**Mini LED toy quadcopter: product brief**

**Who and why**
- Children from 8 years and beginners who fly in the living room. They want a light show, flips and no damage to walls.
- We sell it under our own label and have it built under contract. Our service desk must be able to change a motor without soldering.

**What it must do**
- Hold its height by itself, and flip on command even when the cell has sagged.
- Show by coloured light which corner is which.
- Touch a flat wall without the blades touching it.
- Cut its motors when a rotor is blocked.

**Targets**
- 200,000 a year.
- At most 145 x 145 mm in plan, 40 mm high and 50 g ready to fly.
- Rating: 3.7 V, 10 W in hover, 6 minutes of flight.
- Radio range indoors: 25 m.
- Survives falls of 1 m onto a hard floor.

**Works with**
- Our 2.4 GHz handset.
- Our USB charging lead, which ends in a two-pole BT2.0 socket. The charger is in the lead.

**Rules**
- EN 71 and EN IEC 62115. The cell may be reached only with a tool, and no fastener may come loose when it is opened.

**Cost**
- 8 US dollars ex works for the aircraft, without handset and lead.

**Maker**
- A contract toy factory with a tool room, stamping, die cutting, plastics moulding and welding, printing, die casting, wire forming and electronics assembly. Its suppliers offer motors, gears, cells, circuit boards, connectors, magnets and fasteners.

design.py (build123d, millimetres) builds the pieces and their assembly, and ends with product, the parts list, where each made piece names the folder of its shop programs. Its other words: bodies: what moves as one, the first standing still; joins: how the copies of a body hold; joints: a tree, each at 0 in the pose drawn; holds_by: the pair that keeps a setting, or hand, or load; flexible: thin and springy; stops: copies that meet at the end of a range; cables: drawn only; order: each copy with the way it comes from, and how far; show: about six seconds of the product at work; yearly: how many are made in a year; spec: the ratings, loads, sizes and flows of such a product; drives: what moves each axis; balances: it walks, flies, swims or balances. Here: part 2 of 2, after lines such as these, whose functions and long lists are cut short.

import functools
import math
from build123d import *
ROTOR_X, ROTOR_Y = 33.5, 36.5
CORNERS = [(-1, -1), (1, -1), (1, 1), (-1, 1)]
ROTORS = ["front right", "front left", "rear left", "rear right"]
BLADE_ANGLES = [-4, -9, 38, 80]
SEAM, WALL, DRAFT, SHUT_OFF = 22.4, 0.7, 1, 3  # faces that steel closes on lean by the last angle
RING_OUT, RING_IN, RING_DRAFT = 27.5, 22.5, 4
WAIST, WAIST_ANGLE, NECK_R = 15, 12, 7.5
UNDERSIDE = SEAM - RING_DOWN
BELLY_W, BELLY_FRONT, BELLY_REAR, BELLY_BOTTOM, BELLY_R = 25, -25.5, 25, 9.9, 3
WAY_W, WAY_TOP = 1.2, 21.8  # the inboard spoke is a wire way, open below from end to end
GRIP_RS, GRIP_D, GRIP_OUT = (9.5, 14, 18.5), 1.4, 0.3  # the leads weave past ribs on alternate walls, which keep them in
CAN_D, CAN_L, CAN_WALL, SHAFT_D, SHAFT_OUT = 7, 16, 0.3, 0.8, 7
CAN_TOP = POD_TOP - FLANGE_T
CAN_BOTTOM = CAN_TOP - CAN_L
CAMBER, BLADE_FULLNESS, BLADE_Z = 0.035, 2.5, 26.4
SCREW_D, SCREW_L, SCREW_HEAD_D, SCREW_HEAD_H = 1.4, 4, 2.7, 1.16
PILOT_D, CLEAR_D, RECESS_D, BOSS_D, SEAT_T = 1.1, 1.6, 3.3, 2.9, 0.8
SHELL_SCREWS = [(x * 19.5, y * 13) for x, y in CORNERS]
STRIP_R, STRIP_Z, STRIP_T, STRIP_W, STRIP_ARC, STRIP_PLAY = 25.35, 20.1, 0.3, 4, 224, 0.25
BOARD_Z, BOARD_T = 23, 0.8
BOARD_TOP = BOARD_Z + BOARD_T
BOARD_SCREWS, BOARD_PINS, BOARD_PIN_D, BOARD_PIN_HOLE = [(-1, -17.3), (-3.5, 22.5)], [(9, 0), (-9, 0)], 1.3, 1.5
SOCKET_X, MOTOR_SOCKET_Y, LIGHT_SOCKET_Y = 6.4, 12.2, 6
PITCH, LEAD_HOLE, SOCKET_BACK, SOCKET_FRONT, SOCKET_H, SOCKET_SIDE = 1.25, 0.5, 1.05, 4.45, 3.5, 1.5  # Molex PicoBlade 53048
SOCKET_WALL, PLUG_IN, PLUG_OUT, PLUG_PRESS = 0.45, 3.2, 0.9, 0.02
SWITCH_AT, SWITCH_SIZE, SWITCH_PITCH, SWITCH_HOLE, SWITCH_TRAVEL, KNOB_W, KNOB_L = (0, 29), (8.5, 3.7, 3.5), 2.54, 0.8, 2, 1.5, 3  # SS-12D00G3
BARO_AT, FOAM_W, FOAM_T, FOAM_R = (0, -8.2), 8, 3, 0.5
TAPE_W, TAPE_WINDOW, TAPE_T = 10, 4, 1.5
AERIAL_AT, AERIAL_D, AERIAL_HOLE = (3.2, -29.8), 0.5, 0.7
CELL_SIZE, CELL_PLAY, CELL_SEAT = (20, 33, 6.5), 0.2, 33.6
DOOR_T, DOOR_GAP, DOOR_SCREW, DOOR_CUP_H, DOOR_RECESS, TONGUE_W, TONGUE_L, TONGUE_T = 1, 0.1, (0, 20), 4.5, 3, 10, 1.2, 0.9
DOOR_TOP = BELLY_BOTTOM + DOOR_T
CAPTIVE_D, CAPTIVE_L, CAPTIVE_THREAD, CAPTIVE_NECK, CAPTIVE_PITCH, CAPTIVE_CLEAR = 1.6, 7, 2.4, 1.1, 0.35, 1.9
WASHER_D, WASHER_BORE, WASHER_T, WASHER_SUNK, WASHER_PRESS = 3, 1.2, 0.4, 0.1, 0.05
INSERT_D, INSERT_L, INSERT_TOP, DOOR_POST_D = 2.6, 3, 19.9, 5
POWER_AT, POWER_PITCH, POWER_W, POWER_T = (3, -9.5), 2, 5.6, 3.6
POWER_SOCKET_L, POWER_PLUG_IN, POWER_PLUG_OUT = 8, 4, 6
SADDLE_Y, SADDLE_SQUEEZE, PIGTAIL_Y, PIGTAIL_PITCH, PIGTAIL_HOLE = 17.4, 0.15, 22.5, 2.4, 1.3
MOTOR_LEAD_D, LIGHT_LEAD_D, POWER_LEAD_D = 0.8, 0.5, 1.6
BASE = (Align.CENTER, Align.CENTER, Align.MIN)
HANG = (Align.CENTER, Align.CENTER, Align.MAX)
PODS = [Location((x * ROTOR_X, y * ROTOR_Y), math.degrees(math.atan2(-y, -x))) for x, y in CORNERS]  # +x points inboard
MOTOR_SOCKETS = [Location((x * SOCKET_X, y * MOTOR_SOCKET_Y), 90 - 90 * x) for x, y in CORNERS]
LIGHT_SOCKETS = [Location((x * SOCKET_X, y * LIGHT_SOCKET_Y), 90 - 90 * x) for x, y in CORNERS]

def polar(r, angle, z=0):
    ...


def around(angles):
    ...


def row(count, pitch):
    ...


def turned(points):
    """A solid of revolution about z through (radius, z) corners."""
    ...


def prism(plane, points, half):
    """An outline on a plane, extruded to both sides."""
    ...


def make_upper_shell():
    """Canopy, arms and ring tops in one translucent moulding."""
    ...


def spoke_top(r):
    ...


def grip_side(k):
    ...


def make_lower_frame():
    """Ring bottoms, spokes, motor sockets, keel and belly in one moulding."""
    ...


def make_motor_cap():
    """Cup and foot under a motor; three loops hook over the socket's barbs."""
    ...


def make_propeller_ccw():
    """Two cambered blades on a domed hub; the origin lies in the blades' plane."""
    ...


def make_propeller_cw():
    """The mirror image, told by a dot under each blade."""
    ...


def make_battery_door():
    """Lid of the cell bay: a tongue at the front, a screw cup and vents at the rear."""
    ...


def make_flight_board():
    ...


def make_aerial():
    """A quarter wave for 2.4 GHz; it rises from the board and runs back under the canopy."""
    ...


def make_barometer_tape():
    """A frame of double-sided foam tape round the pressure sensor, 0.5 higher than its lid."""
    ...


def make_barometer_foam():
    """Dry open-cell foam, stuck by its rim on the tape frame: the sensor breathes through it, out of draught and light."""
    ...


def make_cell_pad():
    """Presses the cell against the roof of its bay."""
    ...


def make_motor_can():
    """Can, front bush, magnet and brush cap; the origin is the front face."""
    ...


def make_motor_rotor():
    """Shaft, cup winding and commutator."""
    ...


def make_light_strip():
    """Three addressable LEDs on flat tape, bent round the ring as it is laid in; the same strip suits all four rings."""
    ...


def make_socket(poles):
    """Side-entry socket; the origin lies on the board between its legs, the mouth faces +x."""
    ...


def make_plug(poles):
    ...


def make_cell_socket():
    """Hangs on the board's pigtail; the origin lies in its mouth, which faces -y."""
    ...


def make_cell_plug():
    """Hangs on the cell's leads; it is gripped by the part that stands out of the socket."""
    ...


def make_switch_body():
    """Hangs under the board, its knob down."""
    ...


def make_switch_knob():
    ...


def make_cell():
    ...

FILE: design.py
def pan_head_screw(shank):
    """A pan head with a cross recess on a shank, given by its (radius, z) corners from the tip up."""
    head = SCREW_HEAD_D / 2
    blank = turned([*shank, (head, 0), (head, 0.65), (head - 0.4, SCREW_HEAD_H), (0, SCREW_HEAD_H)])
    wing = prism(Plane.XZ, [(-0.8, SCREW_HEAD_H), (-0.25, 0.4), (0.25, 0.4), (0.8, SCREW_HEAD_H)], 0.17)
    with BuildPart() as screw:
        add(blank)
        with around((0, 90)):
            add(wing, mode=Mode.SUBTRACT)
    return screw.part


def make_screw():
    r = SCREW_D / 2
    return pan_head_screw([(0, -SCREW_L), (0.15, -SCREW_L), (r, 0.8 * SCREW_D - SCREW_L), (r, 0)])


def make_door_screw():
    r, neck, run_out = CAPTIVE_D / 2, CAPTIVE_NECK / 2, CAPTIVE_THREAD - CAPTIVE_L
    return pan_head_screw([(0, -CAPTIVE_L), (r - 0.25, -CAPTIVE_L), (r, 0.25 - CAPTIVE_L), (r, run_out), (neck, run_out), (neck, 0)])


def make_retaining_washer():
    """Sits tight in the door's cup. The screw's thread is driven through it once; from then on it keeps the screw in the door by its neck."""
    with BuildPart() as washer:
        Cylinder(WASHER_D / 2, WASHER_T, align=BASE)
        Hole(WASHER_BORE / 2)
    return washer.part


def make_insert():
    with BuildPart() as insert:
        Cylinder(INSERT_D / 2, INSERT_L, align=HANG)
        Hole(CAPTIVE_D / 2)
    return insert.part


# ---------------------------------------------------------------- wiring

PLUG_X, PLUG_Z = SOCKET_X + SOCKET_FRONT + PLUG_OUT, BOARD_TOP + SOCKET_H / 2
POWER_Z, CELL_LEAD_Z, CELL_LEAD_X = UNDERSIDE + POWER_T / 2, 14.5, -6.5


def cable(d, colour, points, corner=(1, 1)):
    """A lead on the frame through (place, direction) pairs, mirrored from the rear left into a corner."""
    flip = lambda v: [round(c, 3) for c in (corner[0] * v.X, corner[1] * v.Y, v.Z)]
    return {"d": d, "finish": f"{colour} plastic", "through": [["frame", flip(Vector(p)), flip(Vector(way).normalized())] for p, way in points]}


def at_pod(place, way):
    """A place and a direction of the rear left pod, in the product's frame."""
    return (PODS[2] * Pos(Vector(place))).position, Vector(way).rotate(Axis.Z, PODS[2].orientation.Z)


def motor_lead(corner, pole, colour):
    """Out of the motor's bottom and up the duct side by side, one over the other along the inboard spoke, and through the arm to the plug."""
    side, riser, bend = row(2, MOTOR_LEAD_D + 0.04)[pole], (CAN_D + MOTOR_LEAD_D) / 2 + 0.02, 3 * MOTOR_LEAD_D
    climb, sunk = (1, 0, spoke_top(1) - spoke_top(0)), WALL + (pole + 0.6) * (MOTOR_LEAD_D + 0.05)
    in_way = lambda r, y: ((r, y, spoke_top(r) - sunk), climb)
    points = [((riser - 2 * bend, side, CAN_BOTTOM), (0, 0, -1)), ((riser - bend, side, CAN_BOTTOM - bend), (1, 0, 0)), ((riser, side, CAN_BOTTOM), (0, 0, 1)),
              ((riser, side, spoke_top(riser) - sunk - 2), (0, 0, 1)), in_way(riser + 1.9, 0),
              *[in_way(r, -grip_side(k) * GRIP_OUT / 2) for k, r in enumerate(GRIP_RS)], ((RING_IN + WALL, 0, WAY_TOP + WALL - sunk), (1, 0, 0))]
    plug = ((PLUG_X, MOTOR_SOCKET_Y - row(2, PITCH)[pole], PLUG_Z), (-1, 0, 0))
    arm = ((PLUG_X + 3.6 + 1.2 * side, MOTOR_SOCKET_Y + 3.4, PLUG_Z - 2.1 - side), (-0.15, -1, 0.8))
    return cable(MOTOR_LEAD_D, colour, [at_pod(*p) for p in points] + [arm, plug], corner)


def light_lead(corner, pole, colour):
    """From the plug along the waist into the ring, to a pad at the strip's end."""
    step, end = row(3, 1)[pole], 180 - STRIP_ARC / 2
    z = STRIP_Z + STRIP_W / 2 + 0.3 + step * 0.8
    in_ring = lambda r, a, high: at_pod(polar(r, a, high), polar(1, a + 90))
    return cable(LIGHT_LEAD_D, colour, [((PLUG_X, LIGHT_SOCKET_Y + step * PITCH, PLUG_Z), (1, 0, 0)),
                                        ((WAIST + 4, 9.2 + step * 0.6, SEAM + 1.6 + step * 0.5), (1, 0.3, -0.2)),
                                        in_ring(STRIP_R, end - 22, z), in_ring(STRIP_R + STRIP_T / 2, end, z)], corner)


def cell_lead(pole, colour):
    """From the cell's front end in a half turn through the chin, and back over the cell to the plug."""
    step, turn = row(2, POWER_PITCH)[pole], -CELL_SEAT / 2
    low, high = Vector(CELL_LEAD_X - step, turn, CELL_LEAD_Z), Vector(POWER_AT[0] + step, turn, POWER_Z)
    apex = (low + high) / 2 - Vector(0, (high - low).length / 2)
    return cable(POWER_LEAD_D, colour, [((low.X, -CELL_SIZE[1] / 2, low.Z), (0, -1, 0)), (low, (0, -1, 0)), (apex, high - low), (high, (0, 1, 0)),
                                        ((high.X, POWER_AT[1] - POWER_PLUG_OUT, POWER_Z), (0, 1, 0))])


def pigtail(pole, colour):
    """From the socket along the well and over the saddle; its tinned end is soldered through the board."""
    x, z = POWER_AT[0], BOARD_Z - POWER_LEAD_D / 2
    return cable(POWER_LEAD_D, colour, [((x + row(2, POWER_PITCH)[pole], POWER_AT[1] + POWER_SOCKET_L, POWER_Z), (0, 1, 0)),
                                        ((x + row(2, POWER_PITCH)[pole], SADDLE_Y, z), (0, 1, 0)), ((x + row(2, PIGTAIL_PITCH)[pole], PIGTAIL_Y, z + 0.3), (0, 1, 0.2))])


if __name__ == "__main__":
    can, rotor, cap, strip, screw = make_motor_can(), make_motor_rotor(), make_motor_cap(), make_light_strip(), make_screw()
    ccw, cw = make_propeller_ccw(), make_propeller_cw()
    motor_socket, motor_plug, light_socket, light_plug = make_socket(2), make_plug(2), make_socket(3), make_plug(3)
    motors = [pod * Pos(0, 0, CAN_TOP) for pod in PODS]
    hubs = [Location((x * ROTOR_X, y * ROTOR_Y, BLADE_Z), angle) for (x, y), angle in zip(CORNERS, BLADE_ANGLES)]
    on_board, from_below = Pos(0, 0, BOARD_TOP), Rot(180, 0, 0)
    assembly = Compound(children=[
        Location() * make_lower_frame(),  # Lower frame-1
        Location() * make_upper_shell(),  # Upper shell-1
        *[pod * cap for pod in PODS],  # Motor cap
        *[place * can for place in motors[0::2]],  # Motor can CCW
        *[place * rotor for place in motors[0::2]],  # Motor rotor CCW
        *[place * ccw for place in hubs[0::2]],  # Propeller CCW
        *[place * can for place in motors[1::2]],  # Motor can CW
        *[place * rotor for place in motors[1::2]],  # Motor rotor CW
        *[place * cw for place in hubs[1::2]],  # Propeller CW
        *[pod * Pos(0, 0, STRIP_Z) * strip for pod in PODS],  # Light strip
        Pos(0, 0, BOARD_Z) * make_flight_board(),  # Flight board-1
        *[on_board * place * motor_socket for place in MOTOR_SOCKETS],  # Motor socket
        *[on_board * place * motor_plug for place in MOTOR_SOCKETS],  # Motor plug
        *[on_board * place * light_socket for place in LIGHT_SOCKETS],  # Light socket
        *[on_board * place * light_plug for place in LIGHT_SOCKETS],  # Light plug
        Pos(*AERIAL_AT, BOARD_TOP) * make_aerial(),  # Aerial-1
        Pos(*BARO_AT, BOARD_TOP) * make_barometer_tape(),  # Barometer tape-1
        Pos(*BARO_AT, BOARD_TOP + TAPE_T) * make_barometer_foam(),  # Barometer foam-1
        Pos(*SWITCH_AT, BOARD_Z) * make_switch_body(),  # Power switch-1
        Pos(SWITCH_AT[0] + SWITCH_TRAVEL / 2, SWITCH_AT[1], BOARD_Z) * make_switch_knob(),  # Switch knob-1
        Pos(*POWER_AT, POWER_Z) * make_cell_socket(),  # Cell socket-1
        Pos(*POWER_AT, POWER_Z) * make_cell_plug(),  # Cell plug-1
        Pos(0, 0, UNDERSIDE) * make_cell(),  # Cell-1
        Pos(0, 0, BELLY_BOTTOM) * make_battery_door(),  # Battery door-1
        Pos(0, 0, DOOR_TOP) * make_cell_pad(),  # Cell pad-1
        *[Pos(*place, BOARD_TOP) * screw for place in BOARD_SCREWS],  # Board screw
        *[Pos(*place, SEAM - SEAT_T) * from_below * screw for place in SHELL_SCREWS],  # Shell screw
        Pos(*DOOR_SCREW, INSERT_TOP) * make_insert(),  # Door insert-1
        Pos(*DOOR_SCREW, BELLY_BOTTOM + DOOR_CUP_H - WASHER_T - WASHER_SUNK) * make_retaining_washer(),  # Retaining washer-1
        Pos(*DOOR_SCREW, BELLY_BOTTOM + DOOR_RECESS) * from_below * make_door_screw(),  # Door screw-1
    ])


def copies(name, count=4):
    return [f"{name}-{k + 1}" for k in range(count)]


def by_rotor(name):
    """The copies of a handed piece, in the order of the rotors."""
    return [f"{name} {hand}-{k}" for k in (1, 2) for hand in ("CCW", "CW")]


UP, DOWN = [0, 0, 1], [0, 0, -1]
WHITE, FRAME, BOARD = "white plastic", "Lower frame-1", "Flight board-1"
MOTOR = "coreless brushed motor 716, 3.7 V 2.5 W, 55000 rpm, 3 A stalled, {}"
SWITCH = "slide switch SS-12D00G3, SPDT, 50 V 0.5 A"
SCREW = {"bought": f"TAPPING {SCREW_D}x{SCREW_L}"}
CANS, SHAFTS, PROPELLERS = by_rotor("Motor can"), by_rotor("Motor rotor"), by_rotor("Propeller")
SOCKETS, PLUGS = copies("Motor socket") + copies("Light socket"), copies("Motor plug") + copies("Light plug")

product = {
    "name": "Mini LED toy quadcopter",
    "yearly": 200000,
    "pieces": {
        "Lower frame": {"folder": "lower_frame", "material": "PP", "finish": WHITE},
        "Upper shell": {"folder": "upper_shell", "material": "PP", "finish": WHITE},
        "Motor cap": {"folder": "motor_cap", "material": "PP", "finish": WHITE},
        "Propeller CCW": {"folder": "propeller_ccw", "material": "PP", "finish": WHITE},
        "Propeller CW": {"folder": "propeller_cw", "material": "PP", "finish": WHITE},
        "Battery door": {"folder": "battery_door", "material": "ABS", "finish": WHITE},
        "Flight board": {"folder": "flight_board", "material": "FR4", "finish": "green plastic"},
        "Aerial": {"folder": "aerial", "material": "copper", "finish": "copper"},
        "Barometer tape": {"folder": "barometer_tape", "material": "foam", "finish": "black foam"},
        "Barometer foam": {"folder": "barometer_foam", "material": "foam", "finish": "black foam"},
        "Cell pad": {"folder": "cell_pad", "material": "foam", "finish": "black foam"},
        # the motors' winding is chosen to lift 1.6 times the weight at 3.7 V, and 1.4 times with the cell sagged to 3.3 V
        "Motor can CCW": {"bought": MOTOR.format("anticlockwise"), "material": "steel", "finish": "nickel", "grams": 2.2},
        "Motor rotor CCW": {"bought": MOTOR.format("anticlockwise"), "material": "steel", "finish": "steel", "grams": 0.5},
        "Motor can CW": {"bought": MOTOR.format("clockwise"), "material": "steel", "finish": "nickel", "grams": 2.2},
        "Motor rotor CW": {"bought": MOTOR.format("clockwise"), "material": "steel", "finish": "steel", "grams": 0.5},
        "Light strip": {"bought": "flexible LED strip 4 mm, three WS2812B-2020 RGB, 3.7 V 0.4 W", "material": "polyimide", "finish": WHITE, "grams": 0.2},
        "Motor socket": {"bought": "PicoBlade socket 53048, 2 poles, 2.5 A", "material": "PA6", "finish": "ivory plastic", "grams": 0.07},
        "Motor plug": {"bought": "PicoBlade plug 51021, 2 poles, 2.5 A", "material": "PA6", "finish": "ivory plastic", "grams": 0.04},
        "Light socket": {"bought": "PicoBlade socket 53048, 3 poles, 1 A", "material": "PA6", "finish": "ivory plastic", "grams": 0.09},
        "Light plug": {"bought": "PicoBlade plug 51021, 3 poles, 1 A", "material": "PA6", "finish": "ivory plastic", "grams": 0.05},
        "Cell socket": {"bought": "BT2.0 socket on a pigtail, 2 poles, 9 A, 15 A for 10 s", "material": "PA6", "finish": "ivory plastic", "grams": 0.45},
        "Cell plug": {"bought": "BT2.0 plug, 2 poles, 9 A, 15 A for 10 s", "material": "PA6", "finish": "ivory plastic", "grams": 0.15},
        "Power switch": {"bought": SWITCH, "material": "steel", "finish": "nickel", "grams": 0.25},
        "Switch knob": {"bought": SWITCH, "material": "acetal (POM)", "finish": "black plastic", "grams": 0.02},
        # the thermistor works the cell's own protection circuit; the charger is in the USB lead, which is left out
        "Cell": {"bought": "lithium polymer cell 652030, 3.7 V 300 mAh 30 C, 60 C for 10 s, with protection circuit and thermistor, in a shrink sleeve", "material": "aluminium", "finish": "aluminium", "grams": 7.5},
        "Board screw": SCREW,
        "Shell screw": SCREW,
        "Door screw": {"bought": f"captive pan head screw M{CAPTIVE_D} x {CAPTIVE_L}, necked, cross recess", "material": "steel", "finish": "zinc steel", "grams": 0.12,
                       "threads": [{"male": True, "d": CAPTIVE_D, "pitch": CAPTIVE_PITCH, "from": [0, 0, CAPTIVE_THREAD - CAPTIVE_L], "to": [0, 0, -CAPTIVE_L]}]},
        "Retaining washer": {"bought": f"retaining washer for M{CAPTIVE_D}, {WASHER_BORE} x {WASHER_D} x {WASHER_T}", "material": "PA6", "finish": "ivory plastic", "grams": 0.003, "flexible": True},
        "Door insert": {"bought": f"INSERT M{CAPTIVE_D}x{INSERT_L}"},
    },
    "bodies": {"frame": [FRAME], **{f"{name} rotor": list(pair) for name, pair in zip(ROTORS, zip(SHAFTS, PROPELLERS))}, "knob": ["Switch knob-1"]},
    "joins": [
        ["Upper shell-1", FRAME, "press"],  # the pins locate the rings; the four screws hold the middle
        ["Upper shell-1", FRAME, "snap"],  # four hooks keep each ring shut
        ["Door insert-1", FRAME, "press"],  # set with heat
        ["Retaining washer-1", "Battery door-1", "press"],
        *[[can_copy, FRAME, "press"] for can_copy in CANS],
        *[[cap_copy, FRAME, "snap"] for cap_copy in copies("Motor cap")],
        *[[propeller, shaft, "press"] for propeller, shaft in zip(PROPELLERS, SHAFTS)],
        *[[part, BOARD, "solder"] for part in SOCKETS + ["Power switch-1", "Aerial-1"]],
        *[[plug, socket, "press"] for plug, socket in zip(PLUGS + ["Cell plug-1"], SOCKETS + ["Cell socket-1"])],
        # the tape is adhesive on both faces, the cell pad on one
        ["Barometer tape-1", BOARD, "glue"],
        ["Barometer foam-1", "Barometer tape-1", "glue"],
        ["Cell pad-1", "Battery door-1", "glue"],
    ],
    "joints": [
        *[{"name": name, "type": "hinge", "on": "frame", "moves": f"{name} rotor", "at": [x * ROTOR_X, y * ROTOR_Y, CAN_TOP], "axis": UP} for name, (x, y) in zip(ROTORS, CORNERS)],
        {"name": "power", "type": "slide", "on": "frame", "moves": "knob", "at": [*SWITCH_AT, BOARD_Z - SWITCH_SIZE[2] / 2], "axis": [-1, 0, 0],
         "range": [0, SWITCH_TRAVEL], "holds_by": ["Switch knob-1", "Power switch-1"]},
    ],
    "stops": [{"joint": "power", "at": end, "between": ["Switch knob-1", "Power switch-1"]} for end in (0, SWITCH_TRAVEL)],
    # direct drives: at 3.7 V each turns its propeller at 29,500 rpm with 0.8 mN m and lifts about 17 g; 1.2 mN m at the limit of 2 A
    "drives": [{"joint": name, "by": list(pair), "rated": 0.0008, "peak": 0.0012, "speed": 177000} for name, pair in zip(ROTORS, zip(CANS, SHAFTS))],
    "balances": True,
    # Rails:  VBAT   cell, 3.7 V, 9 A and 15 A for 10 s, through its leads, the connector and the pigtail to J1, all AWG 22;
    #                3 A hovering, 6 A at full throttle, 8.5 A with all motors at their limit
    #         VSW    VBAT behind the power switch, 0.48 A at most: lights, power lamps and regulator
    #         +3V0   regulator U5 on VSW, 30 mA: controller U1, inertial sensor U2, barometer U3, radio U4
    # Motors: VBAT, not through the switch, and the low-side transistors Q1 to Q4 (5 A), sockets J2 to J5, plus on pin 1;
    #         leads AWG 26, with which the plugs bear 2.5 A; 0.9 A hovering, 1.4 A at full throttle
    # Jam:    a 33 milliohm shunt under each transistor (R16 to R19) goes to its own analogue input of U1, which holds
    #         the motor to 2 A pulse by pulse and stops all four when one stays at that limit for 0.3 s
    # Lights: VSW, ground and one data line each from U1, sockets J6 to J9, plus on pin 1; 40 mA a ring in one colour, 110 mA in white
    # Stop:   switching off takes the gate drive away, and pull-downs hold all four motors off; the stop key is on the handset
    # The sensors sit on the board; there is no brake, encoder or fan.
    "cables": [
        *[motor_lead(corner, pole, colour) for k, corner in enumerate(CORNERS) for pole, colour in enumerate([("black", "white"), ("red", "blue")][k % 2])],
        *[light_lead(corner, pole, colour) for corner in CORNERS for pole, colour in enumerate(("red", "green", "black")[::corner[0] * corner[1]])],
        *[lead(pole, colour) for lead in (cell_lead, pigtail) for pole, colour in enumerate(("black", "red"))],
    ],
    # each motor's leads are pressed into its spoke from below, in one stroke, before the cap goes on
    "order": [
        {"put": [FRAME]},
        {"put": ["Door insert-1"], "from": UP, "travel": 6},
        *[{"put": list(pair), "from": DOWN, "travel": 20} for pair in zip(CANS, SHAFTS)],
        {"put": copies("Motor cap"), "from": DOWN, "travel": 18},
        {"put": copies("Light strip"), "from": UP, "travel": 10},
        {"group": "electronics", "steps": [
            {"put": [BOARD]},
            {"put": SOCKETS, "from": UP, "travel": 6},
            {"put": ["Power switch-1", "Switch knob-1"], "from": DOWN, "travel": 6},
            {"put": ["Barometer tape-1"], "from": UP, "travel": 10},
            {"put": ["Barometer foam-1"], "from": UP, "travel": 10},
            {"put": ["Aerial-1"], "from": UP, "travel": 6},
        ]},
        {"put": ["@electronics"], "from": UP, "travel": 12},
        {"put": copies("Board screw", 2), "from": UP, "travel": 12},
        *[{"put": [plug for plug, (x, _) in zip(PLUGS, CORNERS * 2) if x == side], "from": [side, 0, 0], "travel": 5} for side in (1, -1)],
        {"put": ["Upper shell-1"], "from": UP, "travel": 15},
        {"put": copies("Shell screw"), "from": DOWN, "travel": 12},
        {"put": PROPELLERS, "from": UP, "travel": 10},
        {"group": "connector", "steps": [{"put": ["Cell socket-1"]}, {"put": ["Cell plug-1"], "from": [0, -1, 0], "travel": 6}]},
        {"put": ["@connector"], "from": DOWN, "travel": 16},
        {"put": ["Cell-1"], "from": DOWN, "travel": 12},
        {"group": "door", "steps": [{"put": ["Battery door-1"]}, {"put": ["Cell pad-1", "Retaining washer-1"], "from": UP, "travel": 5}]},
        {"put": ["@door"], "path": [[0, TONGUE_L + 0.1, 0], [0, 0, -8]]},
        {"put": ["Door screw-1"], "from": DOWN, "travel": 12},
    ],
    "show": [
        {"move": {"power": SWITCH_TRAVEL}, "seconds": 0.3},
        {"move": {"power": 0}, "seconds": 0.4},
        {"light": True, "seconds": 0.6},
        *[{"move": {name: turns * 360 * x * y for name, (x, y) in zip(ROTORS, CORNERS)}, "seconds": seconds, "steady": True} for turns, seconds in ((2, 1.5), (14, 3.2))],
    ],
    "spec": {"size": [125, 125, None], "grams": 38, "volts": 3.7, "watts": 10, "run_hours": 0.1},
}
